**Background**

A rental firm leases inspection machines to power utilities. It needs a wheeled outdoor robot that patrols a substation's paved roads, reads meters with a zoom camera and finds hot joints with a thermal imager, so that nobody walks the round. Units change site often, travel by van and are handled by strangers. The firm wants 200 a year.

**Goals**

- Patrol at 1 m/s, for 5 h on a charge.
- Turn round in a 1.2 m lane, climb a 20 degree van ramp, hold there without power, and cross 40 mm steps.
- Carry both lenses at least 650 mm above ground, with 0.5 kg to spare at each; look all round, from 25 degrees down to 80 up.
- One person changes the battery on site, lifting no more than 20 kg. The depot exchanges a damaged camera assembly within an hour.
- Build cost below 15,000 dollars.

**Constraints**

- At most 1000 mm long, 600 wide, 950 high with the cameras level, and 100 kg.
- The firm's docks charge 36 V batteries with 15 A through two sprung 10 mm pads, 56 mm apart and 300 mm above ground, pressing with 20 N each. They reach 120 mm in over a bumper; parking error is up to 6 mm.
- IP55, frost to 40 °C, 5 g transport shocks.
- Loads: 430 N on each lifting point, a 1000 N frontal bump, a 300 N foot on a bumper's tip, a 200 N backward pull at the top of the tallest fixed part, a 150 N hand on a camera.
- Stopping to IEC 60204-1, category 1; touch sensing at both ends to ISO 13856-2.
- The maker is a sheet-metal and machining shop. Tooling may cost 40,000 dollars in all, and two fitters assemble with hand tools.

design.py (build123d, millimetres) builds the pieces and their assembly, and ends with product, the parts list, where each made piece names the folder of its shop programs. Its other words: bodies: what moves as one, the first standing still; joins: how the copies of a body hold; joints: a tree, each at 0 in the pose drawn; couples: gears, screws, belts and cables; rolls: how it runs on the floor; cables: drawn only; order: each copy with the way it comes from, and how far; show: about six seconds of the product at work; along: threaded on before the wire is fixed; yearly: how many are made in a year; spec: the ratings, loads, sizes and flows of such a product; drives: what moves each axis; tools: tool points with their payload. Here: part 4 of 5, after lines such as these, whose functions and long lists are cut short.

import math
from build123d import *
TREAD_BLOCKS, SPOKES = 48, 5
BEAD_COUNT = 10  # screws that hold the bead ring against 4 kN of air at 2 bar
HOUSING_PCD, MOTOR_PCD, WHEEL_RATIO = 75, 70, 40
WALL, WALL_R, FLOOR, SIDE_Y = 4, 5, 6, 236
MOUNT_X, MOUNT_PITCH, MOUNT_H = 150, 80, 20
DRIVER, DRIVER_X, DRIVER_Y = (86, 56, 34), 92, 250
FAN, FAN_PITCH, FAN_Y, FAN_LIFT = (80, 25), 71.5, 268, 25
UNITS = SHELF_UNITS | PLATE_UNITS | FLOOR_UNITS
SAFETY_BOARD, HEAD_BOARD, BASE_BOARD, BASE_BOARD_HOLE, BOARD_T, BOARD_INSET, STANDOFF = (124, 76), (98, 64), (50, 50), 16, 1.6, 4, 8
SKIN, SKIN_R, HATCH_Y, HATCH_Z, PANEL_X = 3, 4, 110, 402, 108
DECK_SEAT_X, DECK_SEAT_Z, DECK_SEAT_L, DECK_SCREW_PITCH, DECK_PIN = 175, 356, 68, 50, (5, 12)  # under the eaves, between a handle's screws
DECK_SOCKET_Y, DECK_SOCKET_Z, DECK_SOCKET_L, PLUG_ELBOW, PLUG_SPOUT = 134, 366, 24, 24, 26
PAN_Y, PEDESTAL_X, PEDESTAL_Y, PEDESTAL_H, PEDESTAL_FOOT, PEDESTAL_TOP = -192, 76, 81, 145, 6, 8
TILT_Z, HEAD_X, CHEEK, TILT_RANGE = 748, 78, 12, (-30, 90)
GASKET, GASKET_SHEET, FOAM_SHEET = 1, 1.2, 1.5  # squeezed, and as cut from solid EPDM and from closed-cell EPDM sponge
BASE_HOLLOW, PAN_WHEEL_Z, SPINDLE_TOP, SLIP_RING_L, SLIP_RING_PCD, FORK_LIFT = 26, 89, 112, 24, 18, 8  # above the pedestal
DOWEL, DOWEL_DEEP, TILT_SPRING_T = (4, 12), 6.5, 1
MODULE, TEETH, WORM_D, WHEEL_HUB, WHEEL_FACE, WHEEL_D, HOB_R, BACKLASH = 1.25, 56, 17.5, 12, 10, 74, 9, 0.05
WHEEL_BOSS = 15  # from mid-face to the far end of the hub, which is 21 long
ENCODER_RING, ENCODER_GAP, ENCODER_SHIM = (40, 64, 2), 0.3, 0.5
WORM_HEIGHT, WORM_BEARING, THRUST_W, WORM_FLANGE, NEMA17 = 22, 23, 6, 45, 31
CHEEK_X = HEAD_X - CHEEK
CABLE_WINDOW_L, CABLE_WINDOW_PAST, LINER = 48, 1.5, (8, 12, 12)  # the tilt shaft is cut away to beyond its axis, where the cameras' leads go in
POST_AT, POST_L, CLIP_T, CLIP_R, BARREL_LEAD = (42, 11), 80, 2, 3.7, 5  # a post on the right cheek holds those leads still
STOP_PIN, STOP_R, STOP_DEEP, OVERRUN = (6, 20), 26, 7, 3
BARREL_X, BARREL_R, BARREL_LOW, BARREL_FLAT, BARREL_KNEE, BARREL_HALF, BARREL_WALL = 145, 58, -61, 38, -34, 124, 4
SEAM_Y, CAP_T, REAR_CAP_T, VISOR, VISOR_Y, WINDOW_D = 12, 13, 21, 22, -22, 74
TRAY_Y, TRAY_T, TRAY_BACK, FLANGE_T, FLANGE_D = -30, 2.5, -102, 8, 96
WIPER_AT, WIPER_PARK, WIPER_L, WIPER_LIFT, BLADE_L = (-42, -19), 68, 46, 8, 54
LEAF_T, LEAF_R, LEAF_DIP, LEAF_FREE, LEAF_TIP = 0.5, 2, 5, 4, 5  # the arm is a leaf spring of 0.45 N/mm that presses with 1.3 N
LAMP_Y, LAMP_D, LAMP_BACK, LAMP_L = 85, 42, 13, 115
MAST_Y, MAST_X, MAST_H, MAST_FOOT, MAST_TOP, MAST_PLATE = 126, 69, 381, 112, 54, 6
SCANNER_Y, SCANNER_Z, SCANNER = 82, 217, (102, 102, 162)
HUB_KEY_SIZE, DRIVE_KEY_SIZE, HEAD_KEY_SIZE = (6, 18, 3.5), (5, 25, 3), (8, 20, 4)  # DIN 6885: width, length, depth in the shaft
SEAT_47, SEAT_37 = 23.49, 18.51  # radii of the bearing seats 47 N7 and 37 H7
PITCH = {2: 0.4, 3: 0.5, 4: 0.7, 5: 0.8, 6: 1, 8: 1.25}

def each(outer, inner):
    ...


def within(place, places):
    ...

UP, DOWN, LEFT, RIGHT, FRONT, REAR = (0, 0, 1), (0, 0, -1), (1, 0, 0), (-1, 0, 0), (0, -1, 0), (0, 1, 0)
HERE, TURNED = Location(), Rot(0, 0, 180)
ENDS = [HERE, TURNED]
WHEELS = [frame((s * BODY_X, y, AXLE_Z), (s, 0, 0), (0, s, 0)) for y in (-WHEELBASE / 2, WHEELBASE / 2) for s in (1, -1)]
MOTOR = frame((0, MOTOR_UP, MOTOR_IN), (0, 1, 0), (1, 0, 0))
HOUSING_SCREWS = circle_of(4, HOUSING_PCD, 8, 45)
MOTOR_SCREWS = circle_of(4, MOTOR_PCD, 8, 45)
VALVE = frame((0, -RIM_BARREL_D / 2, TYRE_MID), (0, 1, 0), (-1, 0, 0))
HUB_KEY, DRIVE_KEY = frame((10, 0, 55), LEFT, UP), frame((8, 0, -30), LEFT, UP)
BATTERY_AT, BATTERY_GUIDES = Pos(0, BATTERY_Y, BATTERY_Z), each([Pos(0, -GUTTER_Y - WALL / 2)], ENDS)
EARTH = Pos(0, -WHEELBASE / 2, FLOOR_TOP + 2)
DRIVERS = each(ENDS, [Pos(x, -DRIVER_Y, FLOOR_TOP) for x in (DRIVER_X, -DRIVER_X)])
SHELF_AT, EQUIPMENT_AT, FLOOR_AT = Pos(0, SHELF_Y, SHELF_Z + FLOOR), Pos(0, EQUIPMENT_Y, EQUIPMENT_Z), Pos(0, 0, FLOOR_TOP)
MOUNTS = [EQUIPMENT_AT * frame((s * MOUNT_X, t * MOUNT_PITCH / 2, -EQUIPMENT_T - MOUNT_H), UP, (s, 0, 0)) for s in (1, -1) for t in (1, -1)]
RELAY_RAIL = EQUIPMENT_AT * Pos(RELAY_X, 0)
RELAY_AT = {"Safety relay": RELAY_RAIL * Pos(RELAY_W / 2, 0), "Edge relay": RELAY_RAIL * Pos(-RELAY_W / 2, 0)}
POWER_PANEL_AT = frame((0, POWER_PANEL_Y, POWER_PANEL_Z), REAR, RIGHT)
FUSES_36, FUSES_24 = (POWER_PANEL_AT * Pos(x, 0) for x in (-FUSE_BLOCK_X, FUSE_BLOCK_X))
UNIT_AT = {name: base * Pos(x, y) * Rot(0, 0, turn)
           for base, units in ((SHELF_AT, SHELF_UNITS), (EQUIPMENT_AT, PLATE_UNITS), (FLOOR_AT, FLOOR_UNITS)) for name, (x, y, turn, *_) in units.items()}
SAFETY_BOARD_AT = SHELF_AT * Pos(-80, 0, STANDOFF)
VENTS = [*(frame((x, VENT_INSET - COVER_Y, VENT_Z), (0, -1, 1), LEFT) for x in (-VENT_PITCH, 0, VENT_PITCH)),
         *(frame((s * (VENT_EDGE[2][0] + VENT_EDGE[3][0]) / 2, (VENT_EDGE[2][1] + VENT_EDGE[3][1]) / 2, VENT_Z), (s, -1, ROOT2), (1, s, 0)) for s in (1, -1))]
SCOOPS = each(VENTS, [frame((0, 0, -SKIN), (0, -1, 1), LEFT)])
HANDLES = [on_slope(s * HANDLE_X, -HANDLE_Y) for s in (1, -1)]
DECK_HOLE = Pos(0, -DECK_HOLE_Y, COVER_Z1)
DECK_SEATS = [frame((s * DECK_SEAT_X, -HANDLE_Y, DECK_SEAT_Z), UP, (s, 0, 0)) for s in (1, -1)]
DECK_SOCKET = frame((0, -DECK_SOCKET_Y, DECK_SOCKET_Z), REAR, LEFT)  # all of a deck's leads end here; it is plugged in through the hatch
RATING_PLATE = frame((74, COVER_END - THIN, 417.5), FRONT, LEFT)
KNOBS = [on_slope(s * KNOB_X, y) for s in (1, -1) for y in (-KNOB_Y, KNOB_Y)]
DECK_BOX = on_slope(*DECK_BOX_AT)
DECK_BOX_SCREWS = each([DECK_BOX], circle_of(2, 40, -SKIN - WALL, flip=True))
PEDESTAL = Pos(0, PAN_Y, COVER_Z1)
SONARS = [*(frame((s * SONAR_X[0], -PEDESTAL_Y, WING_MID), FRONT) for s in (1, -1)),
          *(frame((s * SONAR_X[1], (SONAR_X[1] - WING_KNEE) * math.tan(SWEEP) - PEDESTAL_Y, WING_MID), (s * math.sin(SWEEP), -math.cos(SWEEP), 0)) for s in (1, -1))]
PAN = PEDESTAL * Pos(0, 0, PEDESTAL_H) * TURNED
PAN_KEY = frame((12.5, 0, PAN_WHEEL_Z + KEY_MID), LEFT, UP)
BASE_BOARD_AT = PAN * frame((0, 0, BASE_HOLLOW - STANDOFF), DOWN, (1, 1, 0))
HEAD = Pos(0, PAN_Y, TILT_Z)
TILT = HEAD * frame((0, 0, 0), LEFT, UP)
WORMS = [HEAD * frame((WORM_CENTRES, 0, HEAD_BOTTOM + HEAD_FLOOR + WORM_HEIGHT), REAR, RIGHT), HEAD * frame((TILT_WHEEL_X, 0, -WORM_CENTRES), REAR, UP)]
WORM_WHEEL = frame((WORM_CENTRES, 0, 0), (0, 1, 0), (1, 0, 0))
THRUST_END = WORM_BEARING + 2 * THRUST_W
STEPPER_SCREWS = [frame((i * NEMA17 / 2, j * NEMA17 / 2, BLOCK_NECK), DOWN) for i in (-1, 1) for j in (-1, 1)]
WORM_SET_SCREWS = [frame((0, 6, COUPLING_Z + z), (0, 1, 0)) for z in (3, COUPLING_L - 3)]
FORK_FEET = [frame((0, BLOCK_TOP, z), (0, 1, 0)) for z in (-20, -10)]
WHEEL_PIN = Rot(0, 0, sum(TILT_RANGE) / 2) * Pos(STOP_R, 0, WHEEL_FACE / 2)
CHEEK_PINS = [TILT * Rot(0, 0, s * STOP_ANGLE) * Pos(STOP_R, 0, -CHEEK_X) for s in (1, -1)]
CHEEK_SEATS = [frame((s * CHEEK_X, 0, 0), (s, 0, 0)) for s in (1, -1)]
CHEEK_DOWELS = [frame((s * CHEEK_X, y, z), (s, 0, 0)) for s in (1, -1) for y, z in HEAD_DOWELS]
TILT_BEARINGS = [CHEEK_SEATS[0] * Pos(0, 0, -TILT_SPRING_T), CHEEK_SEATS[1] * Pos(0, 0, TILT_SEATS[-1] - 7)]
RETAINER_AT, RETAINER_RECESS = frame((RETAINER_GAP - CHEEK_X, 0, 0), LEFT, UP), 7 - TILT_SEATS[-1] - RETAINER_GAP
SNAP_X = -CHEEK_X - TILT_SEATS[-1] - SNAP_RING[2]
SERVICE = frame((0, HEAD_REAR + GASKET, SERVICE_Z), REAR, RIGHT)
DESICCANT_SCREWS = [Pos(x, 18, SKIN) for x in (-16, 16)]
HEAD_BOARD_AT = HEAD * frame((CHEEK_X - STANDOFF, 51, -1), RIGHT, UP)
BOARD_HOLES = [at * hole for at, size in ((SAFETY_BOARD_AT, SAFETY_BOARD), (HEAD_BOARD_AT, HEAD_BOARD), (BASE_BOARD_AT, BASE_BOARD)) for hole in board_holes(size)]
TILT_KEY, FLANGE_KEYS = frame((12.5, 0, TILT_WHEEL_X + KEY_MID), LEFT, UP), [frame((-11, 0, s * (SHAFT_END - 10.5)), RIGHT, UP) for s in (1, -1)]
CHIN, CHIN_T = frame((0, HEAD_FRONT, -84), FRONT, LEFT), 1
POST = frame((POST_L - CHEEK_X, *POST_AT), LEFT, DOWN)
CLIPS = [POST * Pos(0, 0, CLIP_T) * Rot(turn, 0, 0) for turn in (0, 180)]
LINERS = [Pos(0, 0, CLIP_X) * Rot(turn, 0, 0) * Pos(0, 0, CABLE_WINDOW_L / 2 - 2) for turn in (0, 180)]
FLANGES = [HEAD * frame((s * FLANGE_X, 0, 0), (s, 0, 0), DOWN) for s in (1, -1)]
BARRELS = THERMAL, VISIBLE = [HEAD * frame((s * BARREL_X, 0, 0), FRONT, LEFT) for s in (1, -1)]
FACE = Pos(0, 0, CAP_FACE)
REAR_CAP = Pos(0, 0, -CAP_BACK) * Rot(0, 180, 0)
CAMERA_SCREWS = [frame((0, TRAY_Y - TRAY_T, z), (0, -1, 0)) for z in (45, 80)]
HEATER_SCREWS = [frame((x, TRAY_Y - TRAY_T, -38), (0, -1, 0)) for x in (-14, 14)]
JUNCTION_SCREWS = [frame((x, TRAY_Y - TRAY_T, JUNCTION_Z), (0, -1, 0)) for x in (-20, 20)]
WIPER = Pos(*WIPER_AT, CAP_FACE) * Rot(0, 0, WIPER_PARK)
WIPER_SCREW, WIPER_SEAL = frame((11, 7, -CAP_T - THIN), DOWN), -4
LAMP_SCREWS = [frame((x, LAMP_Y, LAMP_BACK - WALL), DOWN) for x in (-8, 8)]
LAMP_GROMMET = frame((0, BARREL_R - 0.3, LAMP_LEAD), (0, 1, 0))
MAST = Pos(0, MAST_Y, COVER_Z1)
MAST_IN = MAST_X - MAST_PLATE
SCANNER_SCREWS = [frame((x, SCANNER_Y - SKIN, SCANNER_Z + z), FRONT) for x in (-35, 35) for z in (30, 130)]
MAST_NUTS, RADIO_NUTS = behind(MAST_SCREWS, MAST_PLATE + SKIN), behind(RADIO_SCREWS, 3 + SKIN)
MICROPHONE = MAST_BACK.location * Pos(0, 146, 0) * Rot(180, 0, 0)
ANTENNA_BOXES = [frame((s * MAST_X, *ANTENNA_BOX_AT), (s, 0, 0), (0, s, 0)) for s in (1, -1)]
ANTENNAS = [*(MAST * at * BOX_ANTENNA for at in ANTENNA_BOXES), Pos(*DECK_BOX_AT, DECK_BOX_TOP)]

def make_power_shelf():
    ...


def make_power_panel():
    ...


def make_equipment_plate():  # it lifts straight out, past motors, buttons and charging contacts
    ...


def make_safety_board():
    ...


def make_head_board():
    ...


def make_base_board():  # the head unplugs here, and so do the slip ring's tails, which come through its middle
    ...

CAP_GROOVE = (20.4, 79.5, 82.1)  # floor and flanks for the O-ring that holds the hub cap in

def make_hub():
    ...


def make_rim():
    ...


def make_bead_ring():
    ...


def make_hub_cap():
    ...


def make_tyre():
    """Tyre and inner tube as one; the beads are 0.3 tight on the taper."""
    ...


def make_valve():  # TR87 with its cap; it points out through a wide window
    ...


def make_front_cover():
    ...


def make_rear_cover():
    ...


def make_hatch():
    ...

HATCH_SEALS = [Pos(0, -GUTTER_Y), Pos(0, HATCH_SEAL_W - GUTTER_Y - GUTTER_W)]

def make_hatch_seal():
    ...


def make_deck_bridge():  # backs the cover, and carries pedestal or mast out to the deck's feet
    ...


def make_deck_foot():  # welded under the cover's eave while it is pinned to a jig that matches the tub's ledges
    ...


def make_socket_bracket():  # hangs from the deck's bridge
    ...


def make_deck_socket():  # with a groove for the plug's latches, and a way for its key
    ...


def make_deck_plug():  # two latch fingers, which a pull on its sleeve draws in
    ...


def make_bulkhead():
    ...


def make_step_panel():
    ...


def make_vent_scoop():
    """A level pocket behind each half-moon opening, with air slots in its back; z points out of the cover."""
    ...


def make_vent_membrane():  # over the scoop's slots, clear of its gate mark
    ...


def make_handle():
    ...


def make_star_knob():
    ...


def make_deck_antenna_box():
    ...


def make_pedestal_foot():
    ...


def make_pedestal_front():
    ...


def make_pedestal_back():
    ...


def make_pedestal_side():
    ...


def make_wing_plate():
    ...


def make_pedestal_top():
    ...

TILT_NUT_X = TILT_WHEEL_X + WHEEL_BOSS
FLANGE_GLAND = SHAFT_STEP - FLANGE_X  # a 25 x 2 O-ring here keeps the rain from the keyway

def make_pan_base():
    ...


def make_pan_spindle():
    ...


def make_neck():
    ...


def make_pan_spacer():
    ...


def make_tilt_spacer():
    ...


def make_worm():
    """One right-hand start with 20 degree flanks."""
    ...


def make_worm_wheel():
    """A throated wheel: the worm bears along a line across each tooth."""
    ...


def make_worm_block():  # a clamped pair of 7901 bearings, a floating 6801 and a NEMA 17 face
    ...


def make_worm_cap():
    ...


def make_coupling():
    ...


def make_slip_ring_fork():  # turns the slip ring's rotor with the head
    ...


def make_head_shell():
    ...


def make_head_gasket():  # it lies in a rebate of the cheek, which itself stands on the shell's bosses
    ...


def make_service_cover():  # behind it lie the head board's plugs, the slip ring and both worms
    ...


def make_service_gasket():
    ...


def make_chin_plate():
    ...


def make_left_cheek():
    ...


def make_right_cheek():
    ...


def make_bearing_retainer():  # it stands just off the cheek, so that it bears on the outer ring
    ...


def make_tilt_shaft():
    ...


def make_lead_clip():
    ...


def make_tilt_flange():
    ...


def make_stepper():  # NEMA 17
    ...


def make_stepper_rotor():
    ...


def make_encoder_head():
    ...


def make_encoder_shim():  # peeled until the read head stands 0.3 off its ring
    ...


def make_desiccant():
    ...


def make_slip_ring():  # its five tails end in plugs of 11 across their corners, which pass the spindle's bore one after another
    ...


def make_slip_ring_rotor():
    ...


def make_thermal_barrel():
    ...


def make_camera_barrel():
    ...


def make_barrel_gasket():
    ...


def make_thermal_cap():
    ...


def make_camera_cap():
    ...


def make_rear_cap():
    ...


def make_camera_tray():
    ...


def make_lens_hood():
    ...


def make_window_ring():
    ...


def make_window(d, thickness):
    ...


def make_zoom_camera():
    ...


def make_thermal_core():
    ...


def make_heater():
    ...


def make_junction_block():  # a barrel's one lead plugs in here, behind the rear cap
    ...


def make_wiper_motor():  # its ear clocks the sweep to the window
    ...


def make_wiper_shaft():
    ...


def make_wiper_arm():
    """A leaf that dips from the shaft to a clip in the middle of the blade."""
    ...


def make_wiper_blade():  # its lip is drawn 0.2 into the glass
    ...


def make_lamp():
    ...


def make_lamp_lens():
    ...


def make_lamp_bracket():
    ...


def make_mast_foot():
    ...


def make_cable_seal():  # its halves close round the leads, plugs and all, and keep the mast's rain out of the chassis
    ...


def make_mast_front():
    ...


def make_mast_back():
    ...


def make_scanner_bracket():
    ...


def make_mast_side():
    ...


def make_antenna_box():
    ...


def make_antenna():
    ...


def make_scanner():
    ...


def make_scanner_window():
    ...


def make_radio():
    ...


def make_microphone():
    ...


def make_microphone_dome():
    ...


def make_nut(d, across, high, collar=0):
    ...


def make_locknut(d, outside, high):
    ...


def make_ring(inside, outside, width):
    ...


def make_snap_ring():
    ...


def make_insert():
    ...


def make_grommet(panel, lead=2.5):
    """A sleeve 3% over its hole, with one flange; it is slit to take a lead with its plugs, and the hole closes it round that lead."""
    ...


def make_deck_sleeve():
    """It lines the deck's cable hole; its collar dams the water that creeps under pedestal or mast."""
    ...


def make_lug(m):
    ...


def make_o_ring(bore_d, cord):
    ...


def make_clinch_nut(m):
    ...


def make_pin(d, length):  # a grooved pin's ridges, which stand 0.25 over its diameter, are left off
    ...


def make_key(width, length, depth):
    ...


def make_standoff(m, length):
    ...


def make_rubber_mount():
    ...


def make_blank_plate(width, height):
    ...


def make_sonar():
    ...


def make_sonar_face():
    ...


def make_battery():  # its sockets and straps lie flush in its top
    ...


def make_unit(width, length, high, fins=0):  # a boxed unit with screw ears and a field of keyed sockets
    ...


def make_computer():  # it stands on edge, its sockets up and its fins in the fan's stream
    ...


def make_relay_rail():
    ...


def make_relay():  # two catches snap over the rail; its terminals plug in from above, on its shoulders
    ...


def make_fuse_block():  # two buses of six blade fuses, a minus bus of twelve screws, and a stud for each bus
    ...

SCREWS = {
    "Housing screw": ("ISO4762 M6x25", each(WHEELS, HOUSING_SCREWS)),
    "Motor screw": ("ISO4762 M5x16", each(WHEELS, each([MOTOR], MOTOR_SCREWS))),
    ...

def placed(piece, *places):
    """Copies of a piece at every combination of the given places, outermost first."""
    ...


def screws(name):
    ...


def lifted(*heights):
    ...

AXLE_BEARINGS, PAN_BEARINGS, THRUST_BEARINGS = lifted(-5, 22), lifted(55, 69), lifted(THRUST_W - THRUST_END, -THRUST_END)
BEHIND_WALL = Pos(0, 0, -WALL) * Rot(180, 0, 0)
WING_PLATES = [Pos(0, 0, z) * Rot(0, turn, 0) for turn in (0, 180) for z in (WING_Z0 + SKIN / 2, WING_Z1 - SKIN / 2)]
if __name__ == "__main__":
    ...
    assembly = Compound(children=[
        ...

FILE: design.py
        *placed(make_key(*HUB_KEY_SIZE), [*each(WHEELS, [HUB_KEY]), *each([TILT], FLANGE_KEYS)]),  # Hub key
        *placed(make_hub(), WHEELS),  # Hub
        *placed(make_ring(13, 35, 5), WHEELS, Pos(0, 0, 66)),  # Hub washer
        *placed(make_nut(12, 18, 10.8, 3.6), WHEELS, Pos(0, 0, 71)),  # Hub nut
        *placed(make_rim(), WHEELS),  # Rim
        *placed(make_tyre(), WHEELS),  # Tyre
        *placed(make_valve(), WHEELS, VALVE),  # Tyre valve
        *placed(make_bead_ring(), WHEELS),  # Bead ring
        *screws("Bead screw"),  # Bead screw
        *screws("Wheel bolt"),  # Wheel bolt
        *placed(make_hub_cap(), WHEELS),  # Hub cap
        *placed(make_o_ring(40.5, 2), WHEELS, Pos(0, 0, sum(CAP_GROOVE[1:]) / 2)),  # Cap O-ring

        *placed(make_unit(*DRIVER, fins=9), DRIVERS),  # Servo driver
        *screws("Driver screw"),  # Driver screw
        BATTERY_AT * make_battery(),  # Battery-1
        *screws("Battery screw"),  # Battery screw
        EARTH * Pos(0, 0, -2) * make_ring(6.4, 11, 1),  # Earth washer-1
        EARTH * Pos(0, 0, -1) * make_lug(6),  # Earth lug-1
        *screws("Earth screw"),  # Earth screw
        *placed(make_rubber_mount(), MOUNTS),  # Rubber mount
        EQUIPMENT_AT * make_equipment_plate(),  # Equipment plate-1
        *screws("Plate screw"),  # Plate screw
        UNIT_AT["Computer"] * make_computer(),  # Computer-1
        UNIT_AT["Ethernet switch"] * make_unit(*UNITS["Ethernet switch"][3:]),  # Ethernet switch-1
        RELAY_RAIL * make_relay_rail(),  # Relay rail-1
        *screws("Relay rail screw"),  # Relay rail screw
        RELAY_AT["Safety relay"] * make_relay(),  # Safety relay-1
        RELAY_AT["Edge relay"] * make_relay(),  # Edge relay-1
        UNIT_AT["Converter 24 V"] * make_unit(*UNITS["Converter 24 V"][3:], fins=6),  # Converter 24 V-1
        UNIT_AT["Brake chopper"] * make_unit(*UNITS["Brake chopper"][3:], fins=5),  # Brake chopper-1
        UNIT_AT["Charge diode"] * make_unit(*UNITS["Charge diode"][3:]),  # Charge diode-1
        UNIT_AT["Inertial unit"] * make_unit(*UNITS["Inertial unit"][3:]),  # Inertial unit-1
        *screws("Floor unit screw"),  # Floor unit screw
        POWER_PANEL_AT * make_power_panel(),  # Power panel-1
        *screws("Power panel screw"),  # Power panel screw
        FUSES_36 * make_fuse_block(),  # Terminal block-1
        FUSES_24 * make_fuse_block(),  # Fuse block-1
        *screws("Fuse block screw"),  # Fuse block screw
        UNIT_AT["Main fuse"] * make_unit(*UNITS["Main fuse"][3:]),  # Main fuse-1
        UNIT_AT["Contactor"] * make_unit(*UNITS["Contactor"][3:]),  # Contactor-1
        UNIT_AT["Release switch"] * make_unit(*UNITS["Release switch"][3:]),  # Release switch-1
        HERE * make_power_shelf(),  # Power shelf-1
        *screws("Shelf screw"),  # Shelf screw
        *screws("Shelf unit screw"),  # Shelf unit screw
        *screws("Unit screw"),  # Unit screw
        *placed(make_standoff(3, STANDOFF), BOARD_HOLES),  # Standoff
        SAFETY_BOARD_AT * make_safety_board(),  # Safety board-1
        *screws("Board screw"),  # Board screw

        *placed(make_deck_bridge(), ENDS),  # Deck bridge
        *placed(make_bulkhead(), ENDS),  # Bulkhead
        *placed(make_deck_foot(), ENDS, DECK_SEATS),  # Deck foot
        *placed(make_socket_bracket(), ENDS, DECK_SOCKET),  # Socket bracket
        *placed(make_deck_socket(), ENDS, DECK_SOCKET),  # Deck socket
        *placed(make_nut(18, 22, 3), ENDS, DECK_SOCKET, BEHIND_WALL),  # Deck socket nut
        *placed(make_deck_plug(), ENDS, DECK_SOCKET),  # Deck plug
        *placed(make_step_panel(), ENDS),  # Step panel
        *screws("Panel screw"),  # Panel screw
        RATING_PLATE * make_blank_plate(32, 26),  # Rating plate-1
        HERE * make_front_cover(),  # Front cover-1
        TURNED * make_rear_cover(),  # Rear cover-1
        *placed(make_deck_sleeve(), ENDS, DECK_HOLE),  # Deck sleeve
        *placed(make_vent_scoop(), ENDS, SCOOPS),  # Vent scoop
        *placed(make_vent_membrane(), ENDS, SCOOPS),  # Vent membrane
        *placed(make_handle(), ENDS, HANDLES),  # Handle
        *screws("Handle screw"),  # Handle screw
        *screws("Deck bolt"),  # Deck bolt
        *screws("Deck screw"),  # Deck screw
        HERE * make_hatch(),  # Hatch-1
        *placed(make_hatch_seal(), ENDS, HATCH_SEALS),  # Hatch seal
        *placed(make_star_knob(), KNOBS),  # Star knob
        HERE * make_deck_antenna_box(),  # Deck antenna box-1
        *placed(make_insert(), DECK_BOX_SCREWS, Pos(0, 0, -SKIN - WALL)),  # Deck box insert
        *screws("Deck box screw"),  # Deck box screw
        ANTENNAS[2] * Pos(0, 0, -6) * make_ring(10.5, 20, 2),  # Antenna washer-1
        ANTENNAS[2] * Pos(0, 0, -11) * make_nut(10, 16, 5),  # Antenna nut-1
        DECK_BOX * make_grommet(SKIN + WALL),  # Deck grommet-1

        PEDESTAL * make_pedestal_foot(),  # Pedestal foot-1
        PEDESTAL * make_pedestal_front(),  # Pedestal front-1
        PEDESTAL * make_pedestal_back(),  # Pedestal back-1
        *placed(make_pedestal_side(), PEDESTAL, ENDS, Pos(PEDESTAL_X - SKIN / 2, 0)),  # Pedestal side
        *placed(make_wing_plate(), PEDESTAL, WING_PLATES),  # Wing plate
        PAN * make_pedestal_top(),  # Pedestal top-1
        *placed(make_sonar(), PEDESTAL, SONARS),  # Sonar
        *placed(make_sonar_face(), PEDESTAL, SONARS),  # Sonar face

        PAN * make_pan_base(),  # Pan base-1
        BASE_BOARD_AT * make_base_board(),  # Base board-1
        *placed(make_o_ring(82, 2), PAN, lifted(0.75, 58.25)),  # Base O-ring
        PAN * Pos(0, 0, 35.25) * make_o_ring(30, 2),  # Spindle O-ring-1
        *screws("Base screw"),  # Base screw
        PAN * make_pan_spindle(),  # Pan spindle-1
        *screws("Spindle screw"),  # Spindle screw
        PAN * make_neck(),  # Neck-1
        *screws("Neck screw"),  # Neck screw
        PAN * Pos(0, 0, 48) * make_ring(30, 47, 5),  # Pan seal-1
        *placed(make_ring(25, 32, 12), PAN, PAN_BEARINGS),  # Pan bearing inner
        *placed(make_ring(32.6, 47, 12), PAN, PAN_BEARINGS),  # Pan bearing outer
        *placed(make_pan_spacer(), PAN, lifted(67, 81)),  # Pan spacer
        *placed(make_key(*HEAD_KEY_SIZE), [PAN * PAN_KEY, TILT * TILT_KEY]),  # Head key
        PAN * Pos(0, 0, PAN_WHEEL_Z + WHEEL_BOSS) * make_locknut(25, 38, 7),  # Pan locknut-1
        PAN * make_slip_ring(),  # Slip ring-1
        PAN * make_slip_ring_rotor(),  # Slip ring rotor-1
        *screws("Slip ring screw"),  # Slip ring screw
        *placed(make_ring(3.2, 7, FORK_LIFT), WORMS[0], FORK_FEET),  # Fork spacer
        WORMS[0] * make_slip_ring_fork(),  # Slip ring fork-1
        *screws("Fork screw"),  # Fork screw

        *placed(make_worm_wheel(), WORMS, WORM_WHEEL),  # Worm wheel
        *placed(make_ring(*ENCODER_RING), WORMS, WORM_WHEEL, Pos(0, 0, WHEEL_FACE / 2)),  # Encoder ring
        *placed(make_pin(*STOP_PIN), [WORMS[1] * WORM_WHEEL * WHEEL_PIN * Pos(0, 0, -STOP_PIN[1]), *each(CHEEK_PINS, lifted(-STOP_DEEP))]),  # Stop pin
        *placed(make_worm(), WORMS),  # Worm
        *placed(make_ring(12, 14.9, 5), WORMS, lifted(WORM_BEARING)),  # Worm bearing inner
        *placed(make_ring(15.4, 21, 5), WORMS, lifted(WORM_BEARING)),  # Worm bearing outer
        *placed(make_ring(12, 19, THRUST_W), WORMS, THRUST_BEARINGS),  # Thrust bearing inner
        *placed(make_ring(19.5, 24, THRUST_W), WORMS, THRUST_BEARINGS),  # Thrust bearing outer
        *placed(make_nut(10, 16, 5), WORMS, lifted(-THRUST_END - 5)),  # Worm nut
        *placed(make_coupling(), WORMS),  # Coupling
        *placed(make_worm_block(), WORMS),  # Worm block
        *placed(make_worm_cap(), WORMS),  # Worm cap
        *screws("Worm cap screw"),  # Worm cap screw
        *placed(make_stepper(), WORMS),  # Stepper
        *placed(make_stepper_rotor(), WORMS),  # Stepper rotor
        *screws("Stepper screw"),  # Stepper screw
        *screws("Worm set screw"),  # Worm set screw
        *placed(make_encoder_head(), WORMS),  # Encoder head
        *placed(make_encoder_shim(), WORMS),  # Encoder shim
        *screws("Sensor screw"),  # Sensor screw
        *screws("Pan block screw"),  # Pan block screw
        *screws("Tilt block screw"),  # Tilt block screw

        HEAD * make_head_shell(),  # Head shell-1
        *placed(make_head_gasket(), HEAD, [Pos(s * (CHEEK_X + GASKET / 2), 0) for s in (1, -1)]),  # Head gasket
        HEAD * SERVICE * make_service_cover(),  # Service cover-1
        HEAD * SERVICE * make_service_gasket(),  # Service gasket-1
        *screws("Service screw"),  # Service screw
        HEAD * SERVICE * make_desiccant(),  # Desiccant-1
        *screws("Desiccant screw"),  # Desiccant screw
        HEAD * CHIN * make_chin_plate(),  # Chin plate-1
        *screws("Chin screw"),  # Chin screw
        HEAD * make_left_cheek(),  # Left cheek-1
        HEAD * make_right_cheek(),  # Right cheek-1
        *screws("Cheek screw"),  # Cheek screw
        *placed(make_pin(*DOWEL), HEAD, CHEEK_DOWELS, lifted(-DOWEL[1] / 2)),  # Cheek dowel
        HEAD_BOARD_AT * make_head_board(),  # Head board-1
        *placed(make_ring(25, 28.8, 7), HEAD, TILT_BEARINGS),  # Tilt bearing inner
        *placed(make_ring(29.3, 37, 7), HEAD, TILT_BEARINGS),  # Tilt bearing outer
        HEAD * TILT_BEARINGS[0] * Pos(0, 0, 7) * make_ring(31, 2 * SEAT_37, TILT_SPRING_T),  # Tilt wave washer-1
        *placed(make_ring(25, 35, 4), HEAD, CHEEK_SEATS, Pos(0, 0, 8)),  # Tilt seal
        TILT * make_tilt_shaft(),  # Tilt shaft-1
        TILT * make_tilt_spacer(),  # Tilt spacer-1
        TILT * Pos(0, 0, TILT_NUT_X) * make_locknut(30, 45, 7),  # Tilt locknut-1
        TILT * Pos(0, 0, SNAP_X) * make_snap_ring(),  # Tilt snap ring-1
        HEAD * RETAINER_AT * make_bearing_retainer(),  # Bearing retainer-1
        *screws("Retainer screw"),  # Retainer screw
        *placed(make_ring(*LINER), TILT, LINERS),  # Lead liner
        HEAD * POST * make_standoff(4, POST_L),  # Lead post-1
        *placed(make_lead_clip(), HEAD, CLIPS),  # Lead clip
        *screws("Clip screw"),  # Clip screw
        *placed(make_tilt_flange(), FLANGES),  # Tilt flange
        *placed(make_o_ring(25, 2), FLANGES, Pos(0, 0, FLANGE_GLAND / 2)),  # Flange O-ring
        *screws("Flange screw"),  # Flange screw
        *screws("Flange set screw"),  # Flange set screw

        THERMAL * make_thermal_barrel(),  # Thermal barrel-1
        VISIBLE * make_camera_barrel(),  # Camera barrel-1
        *placed(make_barrel_gasket(), BARRELS, lifted(BARREL_HALF + GASKET / 2, -BARREL_HALF - GASKET / 2)),  # Barrel gasket
        THERMAL * FACE * make_thermal_cap(),  # Thermal cap-1
        VISIBLE * FACE * make_camera_cap(),  # Camera cap-1
        *screws("Cap screw"),  # Cap screw
        *placed(make_rear_cap(), BARRELS, REAR_CAP),  # Rear cap
        *screws("Rear cap screw"),  # Rear cap screw
        *placed(make_camera_tray(), BARRELS),  # Camera tray
        *screws("Tray screw"),  # Tray screw
        THERMAL * make_thermal_core(),  # Thermal core-1
        VISIBLE * make_zoom_camera(),  # Zoom camera-1
        *placed(make_heater(), BARRELS),  # Heater
        *placed(make_junction_block(), BARRELS),  # Junction block
        *screws("Camera screw"),  # Camera screw
        THERMAL * FACE * make_window_ring(),  # Window ring-1
        THERMAL * FACE * make_window(50, 4),  # Germanium window-1
        VISIBLE * FACE * make_lens_hood(),  # Lens hood-1
        VISIBLE * FACE * make_window(WINDOW_D - 0.4, 5),  # Camera window-1
        VISIBLE * WIPER * make_wiper_motor(),  # Wiper motor-1
        VISIBLE * WIPER * Pos(0, 0, WIPER_SEAL) * make_o_ring(6, 1),  # Wiper O-ring-1
        *screws("Wiper screw"),  # Wiper screw
        VISIBLE * WIPER * make_wiper_shaft(),  # Wiper shaft-1
        VISIBLE * WIPER * make_wiper_arm(),  # Wiper arm-1
        VISIBLE * WIPER * make_wiper_blade(),  # Wiper blade-1
        VISIBLE * WIPER * Pos(0, 0, WIPER_LIFT + LEAF_T) * make_nut(3, 5.5, 2.4),  # Wiper nut-1
        VISIBLE * Pos(0, LAMP_Y, LAMP_BACK) * make_lamp(),  # Lamp-1
        VISIBLE * Pos(0, LAMP_Y, LAMP_BACK) * make_lamp_lens(),  # Lamp lens-1
        VISIBLE * make_lamp_bracket(),  # Lamp bracket-1
        VISIBLE * LAMP_GROMMET * make_grommet(BARREL_WALL, 3),  # Lamp grommet-1
        *screws("Lamp screw"),  # Lamp screw
        *screws("Lamp bracket screw"),  # Lamp bracket screw

        MAST * make_mast_foot(),  # Mast foot-1
        MAST * make_mast_front(),  # Mast front-1
        MAST * make_mast_back(),  # Mast back-1
        MAST * make_scanner_bracket(),  # Scanner bracket-1
        *placed(make_mast_side(), MAST, [HERE, Pos(-MAST_X - MAST_IN, 0)]),  # Mast side
        *placed(make_clinch_nut(5), MAST, MAST_NUTS),  # Mast nut
        *screws("Mast screw"),  # Mast screw
        *screws("Blank screw"),  # Blank screw
        MAST * Pos(0, SCANNER_Y, SCANNER_Z) * make_scanner(),  # Scanner-1
        MAST * Pos(0, SCANNER_Y, SCANNER_Z) * make_scanner_window(),  # Scanner window-1
        *screws("Scanner screw"),  # Scanner screw
        MAST * make_radio(),  # Radio-1
        *placed(make_clinch_nut(4), MAST, RADIO_NUTS),  # Radio nut
        *screws("Radio screw"),  # Radio screw
        MAST * MICROPHONE * make_microphone(),  # Microphone-1
        MAST * MICROPHONE * make_microphone_dome(),  # Microphone dome-1
        *placed(make_grommet(MAST_PLATE), MAST, ANTENNA_BOXES),  # Mast grommet
        MAST * make_cable_seal(),  # Cable seal-1
        *screws("Cable seal screw"),  # Cable seal screw
        *placed(make_antenna_box(), MAST, ANTENNA_BOXES),  # Antenna box
        *screws("Antenna box screw"),  # Antenna box screw
        *placed(make_antenna(), ANTENNAS),  # Antenna
    ])


# ---------------------------------------------------------------- the product
def xyz(vector):
    return [round(v, 4) + 0 for v in vector]


def way(at, direction=UP):
    return xyz((at * Pos(*direction)).position - at.position)


def spot(at, *point):
    return xyz((at * Pos(*point)).position)


def copies(name, count, k=0):
    """The kth run of that many copies."""
    return [f"{name}-{k * count + n + 1}" for n in range(count)]


def nth(k, *names):
    return [f"{name}-{k + 1}" for name in names]


def every(*names):
    return [copy for name in names for copy in copies(name, len(SCREWS[name][1]))]


def made(name, material, finish, **more):
    return {name: {"folder": name.lower().replace(" ", "_"), "material": material, "finish": finish, **more}}


def bought(name, what, finish=None, grams=None, **more):
    return {name: {"bought": what, **({"finish": finish} if finish else {}), **({"grams": grams} if grams else {}), **more}}


def thread(d, pitch, z0, z1, male=False, at=HERE):
    return {"male": male, "d": d, "pitch": pitch, "from": spot(at, 0, 0, z0), "to": spot(at, 0, 0, z1)}


def tapped(places, m, start, deep):
    return [thread(m, PITCH[m], -start, -deep, at=at) for at in places]


def standoff(name, m, length, grams):
    return bought(name, f"hexagon standoff M{m} x {length}, male and female", "brass", grams, threads=[thread(m, PITCH[m], 0, -2 * m), thread(m, PITCH[m], -length, -length - 6, True)])


def bearing(name, number):
    return {**bought(f"{name} inner", f"BEARING {number}"), **bought(f"{name} outer", f"BEARING {number}")}


SHEET, BAR, PROFILE, CASTING, SHAFT, STAINLESS = "aluminium 5052-H32", "aluminium 6061-T6", "aluminium 6063-T6", "aluminium A356", "alloy steel 42CrMo4", "stainless steel 304"
BLACK, BLUE, WHITE, SILVER, GREY = "#17171b paint", "#4a72b4 paint", "#ecefe8 paint", "#dcdde2 paint", "#3b3a4a paint"
DARK, RUBBER = "black plastic", "black rubber"
REDUCER = "right-angle planetary reducer 40:1, 60 mm frame, 60 N m, hollow output 16 mm, clamp input 14 mm"
SERVO = "brushless servo motor 36 V 200 W, 0.64 N m, 3000 rpm, with 2500-line encoder and 24 V 7 W spring brake of 0.8 N m"
STEPPER = "stepper motor NEMA 17, 24 V 1.5 A, 0.42 N m, shaft 5 x 8"
WIPER_MOTOR = "wiper gear motor 24 V 2 W, 0.2 N m, 16 mm, sealed 8 mm nose and fixing ear, with its own end stops 80 degrees apart"
TYRE = "pneumatic tyre 80/60-8, 300 x 72 as fitted, with inner tube, rim flap and bent valve TR87"
CONNECTOR = "keyed push-pull connector, shielded, 26 ways of 4 A, M18 x 1 panel socket and elbow plug"
FUSES = "distribution block 58 V 100 A, 84 x 165, with two buses of six blade fuses and a minus bus"
THRUST = "angular contact ball bearing 7901, 12 x 24 x 6, 25 degrees, matched back to back with light preload"
SLIP_RING = "capsule slip ring 12.5 mm, 18 ways of 2 A with Ethernet"
SCANNER_UNIT = "outdoor laser scanner 24 V 10 W, 270 degrees, IP67"
SONAR = "ultrasonic sensor M18, 12 V 0.3 W, IP67"
LAMP = "LED spot lamp 12 V 9 W, IP66"
PICKUP = "outdoor microphone 12 V 0.5 W, with wind dome"

BLACK_SCREWS = ("Deck screw", "Bumper screw", "Housing screw", "Radio screw", "Antenna box screw", "Chin screw")  # stainless like the others, with black heads

PIECES = {}

for entry in [
    *(made(name, SHEET, BLACK) for name in ("Floor", "Side wall", "Front wall", "Rear wall", "Bumper gusset", "Bead ring", "Gutter", "Battery guide", "Plate lug", "Step panel",
                                            "Panel lug", "Deck ledge", "Power shelf", "Power panel", "Mast foot", "Mast front", "Mast back", "Mast side", "Scanner bracket")),
    *(made(name, SHEET, BLUE) for name in ("Front cover", "Rear cover", "Deck bridge", "Socket bracket", "Bulkhead", "Hatch")), made("Deck foot", PROFILE, BLUE),
    *(made(name, SHEET, WHITE) for name in ("Pedestal foot", "Pedestal front", "Pedestal back", "Pedestal side", "Wing plate", "Pedestal top", "Service cover", "Chin plate")),
    *(made(name, SHEET, "aluminium") for name in ("Worm cap", "Bearing retainer", "Camera tray")),
    made("Bumper plate", SHEET, GREY),
    *(made(name, PROFILE, BLACK) for name in ("Hatch rail", "Shelf rail", "Battery rail")),
    *(made(name, PROFILE, WHITE) for name in ("Head shell", "Thermal barrel", "Camera barrel")),
    *(made(name, BAR, WHITE) for name in ("Pan base", "Left cheek", "Right cheek", "Tilt flange")),
    *(made(name, BAR, BLACK) for name in ("Axle housing", "Neck", "Lens hood", "Window ring")),
    made("Hub", "aluminium 7075-T6", BLACK),
    made("Worm block", BAR, "aluminium"),
    made("Rim", CASTING, SILVER),
    *(made(name, CASTING, WHITE) for name in ("Thermal cap", "Camera cap", "Rear cap")),
    *(made(name, "stainless steel 420", "stainless steel") for name in ("Axle", "Pan spindle", "Tilt shaft")),
    *(made(name, "stainless steel 303", "stainless steel") for name in ("Axle spacer", "Pan spacer", "Tilt spacer")),
    made("Worm", SHAFT, "steel"),
    *(made(name, STAINLESS, "stainless steel") for name in ("Handle", "Slip ring fork", "Lamp bracket")),
    made("Wiper arm", "stainless spring steel 301", "blackened steel"),
    made("Charge contact", "brass C360", "nickel"),
    made("Charge block", "acetal (POM)", DARK),
    made("Hub cap", "acetal (POM)", "#dcdde2 plastic"),
    made("Equipment plate", "phenolic laminate", "#8a5a2b plastic"),
    *(made(name, "foam", "black foam") for name in ("Rim gasket", "Charge gasket", "Service gasket")),
    *(made(name, "rubber EPDM", RUBBER) for name in ("Head gasket", "Barrel gasket")),
    made("Vent scoop", "ASA", DARK), made("Deck antenna box", "PA12", DARK), made("Antenna box", BAR, BLACK),
    *(made(name, "FR4", "green") for name in ("Safety board", "Head board", "Base board")),

    *(bought(name, standard, BLACK if name in BLACK_SCREWS else "stainless steel", material=STAINLESS) for name, (standard, _) in SCREWS.items()),
    bought("Flange set screw", "dog-point set screw ISO 4028, M4 x 10", "stainless steel", 0.7, material=STAINLESS, threads=[thread(4, 0.7, 0, -8, True)]),
    bought("Bumper nut", "CLINCH M6"), bought("Mast nut", "CLINCH M5"), bought("Radio nut", "CLINCH M4"), bought("Battery nut", "CLINCH M5"),
    bought("Contact nut", "ISO4035 M12x1"), bought("Wiper nut", "ISO4032 M3"), bought("Stop pin", "grooved pin ISO 8740, {} x {}, for a drilled hole".format(*STOP_PIN), "steel", 4.4),
    bought("Hub nut", "ISO7040 M12"), bought("Hub washer", "heavy washer DIN 6340, 13 x 35 x 5", "zinc steel", 32), bought("Worm nut", "ISO4035 M10x1"), bought("Cheek dowel", "ISO2338 {}x{}".format(*DOWEL)),
    bought("Tilt wave washer", "wave spring washer with overlapping ends, which clings in a 37 mm bearing seat, 2.5 high when free, 100 N at 1", "steel", 1, material="spring steel"),
    bought("Tilt snap ring", "snap ring without lugs for a 25 mm shaft, groove to DIN 471", "steel", 1.5, material="spring steel", flexible=True),
    bought("Tilt locknut", "locknut KM6, M30 x 1.5", "steel", 43, threads=[thread(30, 1.5, 0, 7)]),
    bought("Lead liner", "nylon bush 8 x 12 x 12 with rounded mouths", "white plastic", 0.8, material="PA6"), bought("Lead clip", "nylon P-clip for a 5 mm lead", DARK, 0.6, material="PA6"),
    bought("Encoder shim", "laminated shim 0.5, in layers of 0.05", "stainless steel", 0.6, material=STAINLESS), bought("Fork spacer", "spacer sleeve 3.2 x 7 x 8", "brass", 2),
    bought("Deck pin", "grooved pin ISO 8741, {} x {}, for a drilled hole".format(*DECK_PIN), "stainless steel", 1.8, material=STAINLESS),
    bought("Deck socket", CONNECTOR, "nickel", 28, threads=[thread(18, 1, 0, -DECK_SOCKET_L, True)]), bought("Deck plug", CONNECTOR, "nickel", 60),
    bought("Deck socket nut", "panel nut M18 x 1", "nickel", 4, threads=[thread(18, 1, 0, 3)]),
    bought("Contact O-ring", "ORING 9.5x1.5"), bought("Contact washer", "ISO7089 M12"), bought("Charge lug", "ring terminal M5", "brass", 2),
    bought("Lug washer", "conical spring washer DIN 6796, 5.3 x 11 x 1.2, 1.55 high when free", "steel", 0.7, material="spring steel"),
    bought("Contact boot", "push-on insulating cap for a 24 mm washer", RUBBER, 3, material="rubber EPDM"),
    bought("Pilot lamp", "LED indicator M5, 24 to 48 V 0.1 W, IP67", "stainless steel", 2, threads=[thread(5, 0.8, 0, -12, True)]),
    bought("Legend plate", "self-adhesive blank plate 40 x 12", "white plastic", 0.5), bought("Rating plate", "self-adhesive blank plate 32 x 26", "aluminium", 2),
    bought("Cable seal", "split cable entry plate 72 x 72, IP66, with gasket and slit inserts that clamp five leads", DARK, 70),
    bought("Drain plug", "breather drain M12 x 1.5, IP66", "nickel", 11, threads=[thread(12, 1.5, 0, -FLOOR, True)]),
    bought("Deck box insert", "INSERT M4x8"), bought("Antenna nut", "ISO4035 M10x1"), bought("Antenna washer", "ISO7089 M10"),
    bought("Deck grommet", "slit push-in sleeve grommet for a 10 mm hole in 7 mm", RUBBER, 1, material="rubber EPDM"),
    bought("Mast grommet", "slit push-in sleeve grommet for a 10 mm hole in 6 mm", RUBBER, 1, material="rubber EPDM"),
    bought("Lamp grommet", "slit push-in sleeve grommet for a 10 mm hole in 4 mm", RUBBER, 1, material="rubber EPDM"),
    bought("Vent membrane", "self-adhesive vent membrane, open to air and tight to water", "black plastic", 0.2),
    bought("Deck sleeve", "push-in sleeve grommet for a 50 mm hole in 7 mm, with an 8 mm collar", RUBBER, 14, material="rubber EPDM"),
    bought("Hatch seal", "self-adhesive closed-cell sealing tape 8 x 4", "black foam", 2, material="foam"),
    bought("Rim seal", "self-adhesive closed-cell sealing tape 4 x 6", "black foam", 1, material="foam"),
    bought("Base O-ring", "ORING 82x2"), bought("Spindle O-ring", "ORING 30x2"), bought("Flange O-ring", "ORING 25x2"), bought("Housing O-ring", "ORING 85x2"), bought("Cap O-ring", "ORING 40.5x2"),
    bought("Wiper O-ring", "ORING 6x1"),
    bought("Earth lug", "ring terminal M6", "brass", 2), bought("Earth washer", "toothed contact washer 6.4 x 11", "stainless steel", 0.5),
    bearing("Axle bearing", 6204), bearing("Pan bearing", 6005), bearing("Tilt bearing", 6805), bearing("Worm bearing", 6801),
    bought("Worm wheel", "throated worm wheel, module 1.25, 56 teeth, for a one-start right-hand worm of 17.5, hub 21 long, bored 25 H7 with an 8 mm keyway and a pin hole", "bronze", 365, material="phosphor bronze"),
    bought("Thrust bearing inner", THRUST, "steel", 6), bought("Thrust bearing outer", THRUST, "steel", 5),
    bought("Coupling", "Oldham coupling 12 x 14, bores 5, 1 N m", "aluminium", 3, threads=tapped(WORM_SET_SCREWS, 3, 0, 3.5)),
    bought("Axle seal", "lip seal 28 x 47 x 5", RUBBER, 9, material="rubber NBR"),
    bought("Pan seal", "lip seal 30 x 47 x 5", RUBBER, 8, material="rubber NBR"),
    bought("Tilt seal", "lip seal 25 x 35 x 4", RUBBER, 3, material="rubber NBR"),
    bought("Axle locknut", "locknut KM4, M20 x 1", "steel", 19, threads=[thread(20, 1, 0, 6)]),
    bought("Pan locknut", "locknut KM5, M25 x 1.5", "steel", 28, threads=[thread(25, 1.5, 0, 7)]),
    bought("Drive key", "parallel key DIN 6885 A 5 x 5 x 25", "steel", 5),
    bought("Hub key", "parallel key DIN 6885 A 6 x 6 x 18", "steel", 5),
    bought("Head key", "parallel key DIN 6885 A 8 x 7 x 20", "steel", 8),
    standoff("Standoff", 3, STANDOFF, 2), standoff("Fan standoff", 4, FAN_LIFT, 8), standoff("Lead post", 4, POST_L, 28),
    bought("Rubber mount", "vibration mount 15 x 20, M4 stud and socket", RUBBER, 8, threads=[thread(4, 0.7, 0, -6, True), thread(4, 0.7, MOUNT_H, MOUNT_H - 6)]),
    bought("Gland", "cable gland M8, IP68", "nickel", 6, threads=[thread(8, 1.25, 0, -5, True)]),
    bought("Star knob", "star knob 34 mm with M6 x 11 stud", DARK, 16, threads=[thread(6, 1, 0, -11, True)]),
    bought("Tyre", TYRE, "#2b2933 rubber", 990, material="rubber NR"), bought("Tyre valve", TYRE, DARK, 12),
    bought("Safety edge", "pressure-sensitive safety edge 22 mm to ISO 13856-2, with an 8.2 kilohm end resistor", "#3b3a4a rubber", 190, material="rubber EPDM"),
    bought("Stop button", "emergency stop button 22 mm, 2 NC, 24 V 6 A, IP65", "#d0302a plastic", 60, threads=[thread(22, 1, 0, -14, True)]),
    bought("Stop button nut", "panel ring nut M22 x 1", DARK, 3, threads=[thread(22, 1, 0, 5)]),
    bought("Push button", "push button 16 mm, 24 V 2 A, IP67", "stainless steel", 18, threads=[thread(16, 1, 0, -12, True)]),
    bought("Push button nut", "panel nut M16 x 1", "nickel", 3, threads=[thread(16, 1, 0, 3)]),
    bought("Reducer case", REDUCER, "aluminium", 1600, threads=[*tapped(HOUSING_SCREWS, 6, 12, 26), *tapped(each([MOTOR], MOTOR_SCREWS), 5, 8, 20)]),
    bought("Reducer output", REDUCER, "steel", 190), bought("Reducer input", REDUCER, "steel", 90),
    bought("Wheel motor", SERVO, BLACK, 1290), bought("Wheel motor rotor", SERVO, "steel", 108),
    bought("Servo driver", "servo driver 24 to 48 V, 10 A, 20 A peak, CAN, two-channel safe torque off, quick stop input, brake output", BLACK, 260),
    bought("Battery", "lithium iron phosphate battery 36 V 50 Ah, with protection board, thermistors, CAN, remote on and off, charge switch, 100 W heater fed by the charger, and lifting straps", "#27425f paint", 18000),
    bought("Computer", "fanless industrial computer 24 V 25 W, with CAN, 24 V inputs and outputs and six serial ports", "aluminium", 950),
    bought("Converter 24 V", "DC converter 36 V to 24 V 200 W", "aluminium", 280),
    bought("Safety relay", "two-channel safety relay 24 V 3 W, monitored reset and feedback, two instant and two delayed force-guided contacts of 6 A", "#e0b81e plastic", 240),
    bought("Edge relay", "safety edge evaluator 24 V 3 W, category 3, two monitored 8.2 kilohm inputs, two force-guided contacts, two signal outputs", "#e0b81e plastic", 170),
    bought("Relay rail", "top-hat rail TH 35-7.5, 45 long", "zinc steel", 15),
    bought("Brake chopper", "shunt regulator 48 V with its resistor, 50 W, 1 kW peak", "aluminium", 140), bought("Charge diode", "potted blocking diode 100 V 40 A on an insulated base", "aluminium", 45),
    bought("Fuse block", FUSES, "grey plastic", 330), bought("Terminal block", FUSES, "grey plastic", 330),
    bought("Release switch", "brake release switch, two-pole changeover, 24 V 6 A, boxed", DARK, 35),
    bought("Ethernet switch", "Ethernet switch 24 V 4 W, five ports, with 802.3af power over Ethernet, 15 W", "#3c4a5a paint", 170),
    bought("Main fuse", "switch-fuse 40 A 58 V DC, the isolator", DARK, 90),
    bought("Inertial unit", "inertial measuring unit 12 V 0.5 W", "#c8641e paint", 45), bought("Contactor", "DC contactor 50 A with mirror contact, coil 24 V 3 W", DARK, 130),
    bought("Fan", "circulating fan 80 x 25, 24 V 3 W, 70 m3/h, with guards", DARK, 100),
    bought("Sonar", SONAR, "#39435a plastic", 20, threads=[thread(18, 1, 0, -26, True)]), bought("Sonar face", SONAR, "white plastic", 3),
    bought("Slip ring", SLIP_RING, DARK, 12), bought("Slip ring rotor", SLIP_RING, DARK, 4),
    bought("Stepper", STEPPER, BLACK, 275, threads=tapped(STEPPER_SCREWS, 3, 6, 11)), bought("Stepper rotor", STEPPER, "steel", 8),
    bought("Desiccant", "silica gel cartridge, 10 g", "white plastic", 16, threads=tapped(DESICCANT_SCREWS, 3, SKIN, SKIN + 6)),
    bought("Encoder head", "read head of an absolute magnetic ring encoder, 18 bit, SPI, 5 V 0.6 W", DARK, 6), bought("Encoder ring", "coded magnetic ring 40 x 64 x 2", "steel", 25),
    bought("Junction block", "junction block 24 V 3 A with a 12-way M8 socket and keyed outlets", "grey plastic", 20, threads=tapped(JUNCTION_SCREWS, 3, TRAY_T, 9)),
    bought("Zoom camera", "network zoom camera block 1080p 30x, 12 V 6 W", DARK, 330, threads=tapped(CAMERA_SCREWS, 3, TRAY_T, 9)),
    bought("Thermal core", "network thermal camera core 640 x 480 with focusing lens, 12 V 4 W", DARK, 290, threads=tapped(CAMERA_SCREWS, 3, TRAY_T, 9)),
    bought("Heater", "PTC fan heater 24 V 10 W with thermostat and thermal fuse", "aluminium", 55, threads=tapped(HEATER_SCREWS, 3, TRAY_T, 9)),
    bought("Camera window", "coated borosilicate window 73.6 x 5", "black glass", 47, material="glass"),
    bought("Germanium window", "hard-coated germanium window 50 x 4", "#1d2026 paint", 42, material="glass"),
    bought("Wiper motor", WIPER_MOTOR, "steel", 35),
    bought("Wiper shaft", WIPER_MOTOR, "stainless steel", 4, threads=[thread(3, 0.5, WIPER_LIFT + LEAF_T, WIPER_LIFT + 4, True)]),
    bought("Wiper blade", "wiper blade 54 mm with a steel spine and a rocking centre clip", RUBBER, 2, material="rubber EPDM"),
    bought("Lamp", LAMP, WHITE, 210, threads=tapped(within(Pos(0, LAMP_Y, LAMP_BACK), LAMP_SCREWS), 4, WALL, WALL + 8)), bought("Lamp lens", LAMP, "#232a45 plastic", 6),
    bought("Scanner", SCANNER_UNIT, "#d9dbd6 paint", 850, threads=tapped(within(Pos(0, SCANNER_Y, SCANNER_Z), SCANNER_SCREWS), 5, SKIN, SKIN + 8)),
    bought("Scanner window", SCANNER_UNIT, DARK, 250),
    bought("Radio", "outdoor wireless bridge 8 W, powered over Ethernet (802.3af), three antenna ports, IP67", BLACK, 800),
    bought("Microphone", PICKUP, DARK, 40, threads=[thread(16, 1, 0, -10, True)]), bought("Microphone dome", PICKUP, "white plastic", 10),
    bought("Antenna", "whip antenna 2.4 and 5 GHz, M10 stud", "stainless steel", 35, threads=[thread(10, 1, 0, -12, True)]),
]:
    PIECES.update(entry)

WHEEL_NAMES = ["front left wheel", "front right wheel", "rear left wheel", "rear right wheel"]
WORM_NAMES, COVERS = ["pan worm", "tilt worm"], ["Front cover-1", "Rear cover-1"]
BODIES, JOINTS, COUPLES, DRIVES = {"frame": []}, [], [], []
for k, (name, at) in enumerate(zip(WHEEL_NAMES, WHEELS)):
    BODIES[name] = [*nth(k, "Axle", "Axle spacer", "Axle locknut", "Drive key", "Reducer output", "Hub key", "Hub", "Hub washer", "Hub nut", "Rim", "Tyre", "Tyre valve", "Bead ring", "Hub cap",
                         "Cap O-ring"), *copies("Axle bearing inner", 2, k), *copies("Bead screw", BEAD_COUNT, k), *copies("Wheel bolt", SPOKES, k)]
    BODIES[f"{name} rotor"] = nth(k, "Wheel motor rotor", "Reducer input")
    JOINTS += [{"name": name, "type": "hinge", "on": "frame", "moves": name, "at": spot(at, 0, 0, 15), "axis": LEFT},
               {"name": f"{name} rotor", "type": "hinge", "on": "frame", "moves": f"{name} rotor", "at": spot(at * MOTOR, 0, 0, 20), "axis": UP}]
    COUPLES.append({"follows": f"{name} rotor", "drive": name, "ratio": WHEEL_RATIO * way(at)[0], "between": nth(k, "Reducer input", "Reducer output"), "unit": True})
    DRIVES.append({"joint": name, "by": nth(k, "Wheel motor", "Wheel motor rotor"), "rated": 23, "peak": 60, "speed": 450, "brake": True})

BODIES["head"] = [
    *nth(0, "Head shell", "Service cover", "Service gasket", "Desiccant", "Chin plate", "Neck", "Pan seal", "Left cheek", "Right cheek", "Tilt wave washer", "Head board", "Slip ring rotor", "Slip ring fork",
         "Bearing retainer", "Lead post"),
    *(c for name in ("Pan bearing outer", "Tilt bearing outer", "Worm bearing outer", "Tilt seal", "Head gasket", "Worm block", "Worm cap", "Stepper", "Encoder head", "Encoder shim",
                     "Fork spacer", "Lead clip") for c in copies(name, 2)),
    *every("Chin screw", "Service screw", "Desiccant screw", "Neck screw", "Worm cap screw", "Stepper screw", "Sensor screw", "Fork screw", "Pan block screw", "Tilt block screw", "Cheek screw",
           "Retainer screw", "Clip screw"),
    *copies("Thrust bearing outer", 4), *copies("Cheek dowel", 4), *copies("Standoff", 4, 1), *copies("Board screw", 4, 1), "Base O-ring-2", "Stop pin-2", "Stop pin-3"]
BODIES["barrels"] = [
    *nth(0, "Tilt shaft", "Tilt spacer", "Tilt locknut", "Tilt snap ring", "Thermal barrel", "Camera barrel", "Thermal cap", "Camera cap", "Thermal core", "Zoom camera", "Window ring", "Germanium window",
         "Lens hood", "Camera window", "Wiper motor", "Wiper O-ring", "Lamp", "Lamp lens", "Lamp bracket"), *nth(1, "Worm wheel", "Encoder ring"), "Lamp grommet-1", "Head key-2", "Stop pin-1",
    *copies("Hub key", 2, 2), *(c for name in ("Tilt bearing inner", "Lead liner", "Tilt flange", "Flange O-ring", "Rear cap", "Camera tray", "Heater", "Junction block") for c in copies(name, 2)),
    *copies("Barrel gasket", 4), *every("Flange screw", "Flange set screw", "Cap screw", "Rear cap screw", "Tray screw", "Camera screw", "Wiper screw", "Lamp screw", "Lamp bracket screw")]
BODIES["wiper"] = nth(0, "Wiper shaft", "Wiper arm", "Wiper blade", "Wiper nut")
JOINTS += [{"name": "pan", "type": "hinge", "on": "frame", "moves": "head", "at": spot(PAN, 0, 0, 67), "axis": UP},
           {"name": "tilt", "type": "hinge", "on": "head", "moves": "barrels", "at": spot(HEAD, 0, 0, 0), "axis": RIGHT, "range": list(TILT_RANGE)},
           {"name": "wiper", "type": "hinge", "on": "barrels", "moves": "wiper", "at": spot(VISIBLE * WIPER, 0, 0, -10), "axis": REAR, "range": [0, 80]}]
# In microsteps a stepper gives 0.3 N m; its worm, 56:1 and 42% efficient, makes 7 N m of that, and holds the load without current.
# The teeth are packed with synthetic worm gear grease, and a ring encoder on each wheel reads the axis itself
for k, (name, axis) in enumerate(zip(WORM_NAMES, ("pan", "tilt"))):
    BODIES[name] = [*nth(k, "Worm", "Worm nut", "Worm bearing inner", "Coupling", "Stepper rotor"), *copies("Worm set screw", 2, k), *copies("Thrust bearing inner", 2, k)]
    JOINTS.append({"name": name, "type": "hinge", "on": "head", "moves": name, "at": spot(WORMS[k], 0, 0, 0), "axis": REAR})
    COUPLES.append({"follows": name, "drive": axis, "ratio": TEETH, "between": nth(k, "Worm", "Worm wheel")})
    DRIVES.append({"joint": axis, "by": nth(k, "Stepper", "Stepper rotor"), "rated": (5, 6)[k], "peak": 7, "speed": (60, 30)[k]})
DRIVES.append({"joint": "wiper", "by": ["Wiper motor-1", "Wiper shaft-1"], "rated": 0.2, "peak": 0.4, "speed": 180})


def joined(how, first, *others):
    return [[first, other, how] for other in others]


# All welds are TIG, made before the powder coat. The tilt flanges are glued with a sealant; their screws carry the load.
JOINS = [
    *joined("weld", "Floor-1", "Side wall-1", "Side wall-2", "Front wall-1", "Rear wall-1"), *joined("weld", "Rear wall-1", "Plate lug-1", "Plate lug-3"),
    *joined("weld", "Pedestal foot-1", "Pedestal side-1", "Pedestal side-2", "Pedestal front-1", "Pedestal back-1"),
    *joined("weld", "Pedestal top-1", "Pedestal side-1", "Pedestal side-2", "Pedestal front-1", "Pedestal back-1"),
    *joined("weld", "Pedestal front-1", "Pedestal back-1", "Pedestal side-1", "Pedestal side-2", *copies("Wing plate", 4)),
    *joined("weld", "Pedestal back-1", "Pedestal side-1", "Pedestal side-2", *copies("Wing plate", 4)),
    *joined("weld", "Mast foot-1", "Mast front-1"), *joined("press", "Deck antenna box-1", *copies("Deck box insert", 2)),
    *joined("press", "Camera barrel-1", "Lamp grommet-1"), *([f"Vent scoop-{n}", f"Vent membrane-{n}", "glue"] for n in range(1, 2 * len(VENTS) + 1)),
    *joined("press", "Rear cover-1", "Deck grommet-1"), *joined("press", "Tilt shaft-1", "Tilt bearing inner-1", *copies("Lead liner", 2)),
    *joined("snap", "Relay rail-1", "Safety relay-1", "Edge relay-1"), *joined("glue", "Rear wall-1", "Legend plate-1"), *joined("glue", "Step panel-2", "Rating plate-1"),
    *joined("press", "Mast front-1", *copies("Mast nut", 4), *copies("Radio nut", 4)), *joined("press", "Mast back-1", *copies("Mast nut", 4, 1)),
    *joined("press", "Scanner bracket-1", *copies("Mast nut", 4, 2)), *joined("press", "Worm wheel-2", "Stop pin-1"), *joined("press", "Right cheek-1", "Stop pin-2", "Stop pin-3"),
    *joined("press", "Neck-1", "Pan seal-1"), *joined("press", "Left cheek-1", "Tilt wave washer-1"),
    *joined("glue", "Thermal cap-1", "Window ring-1"), *joined("glue", "Window ring-1", "Germanium window-1"),
    *joined("glue", "Camera cap-1", "Lens hood-1", "Camera window-1"), *joined("clamp", "Wiper blade-1", "Wiper arm-1")]
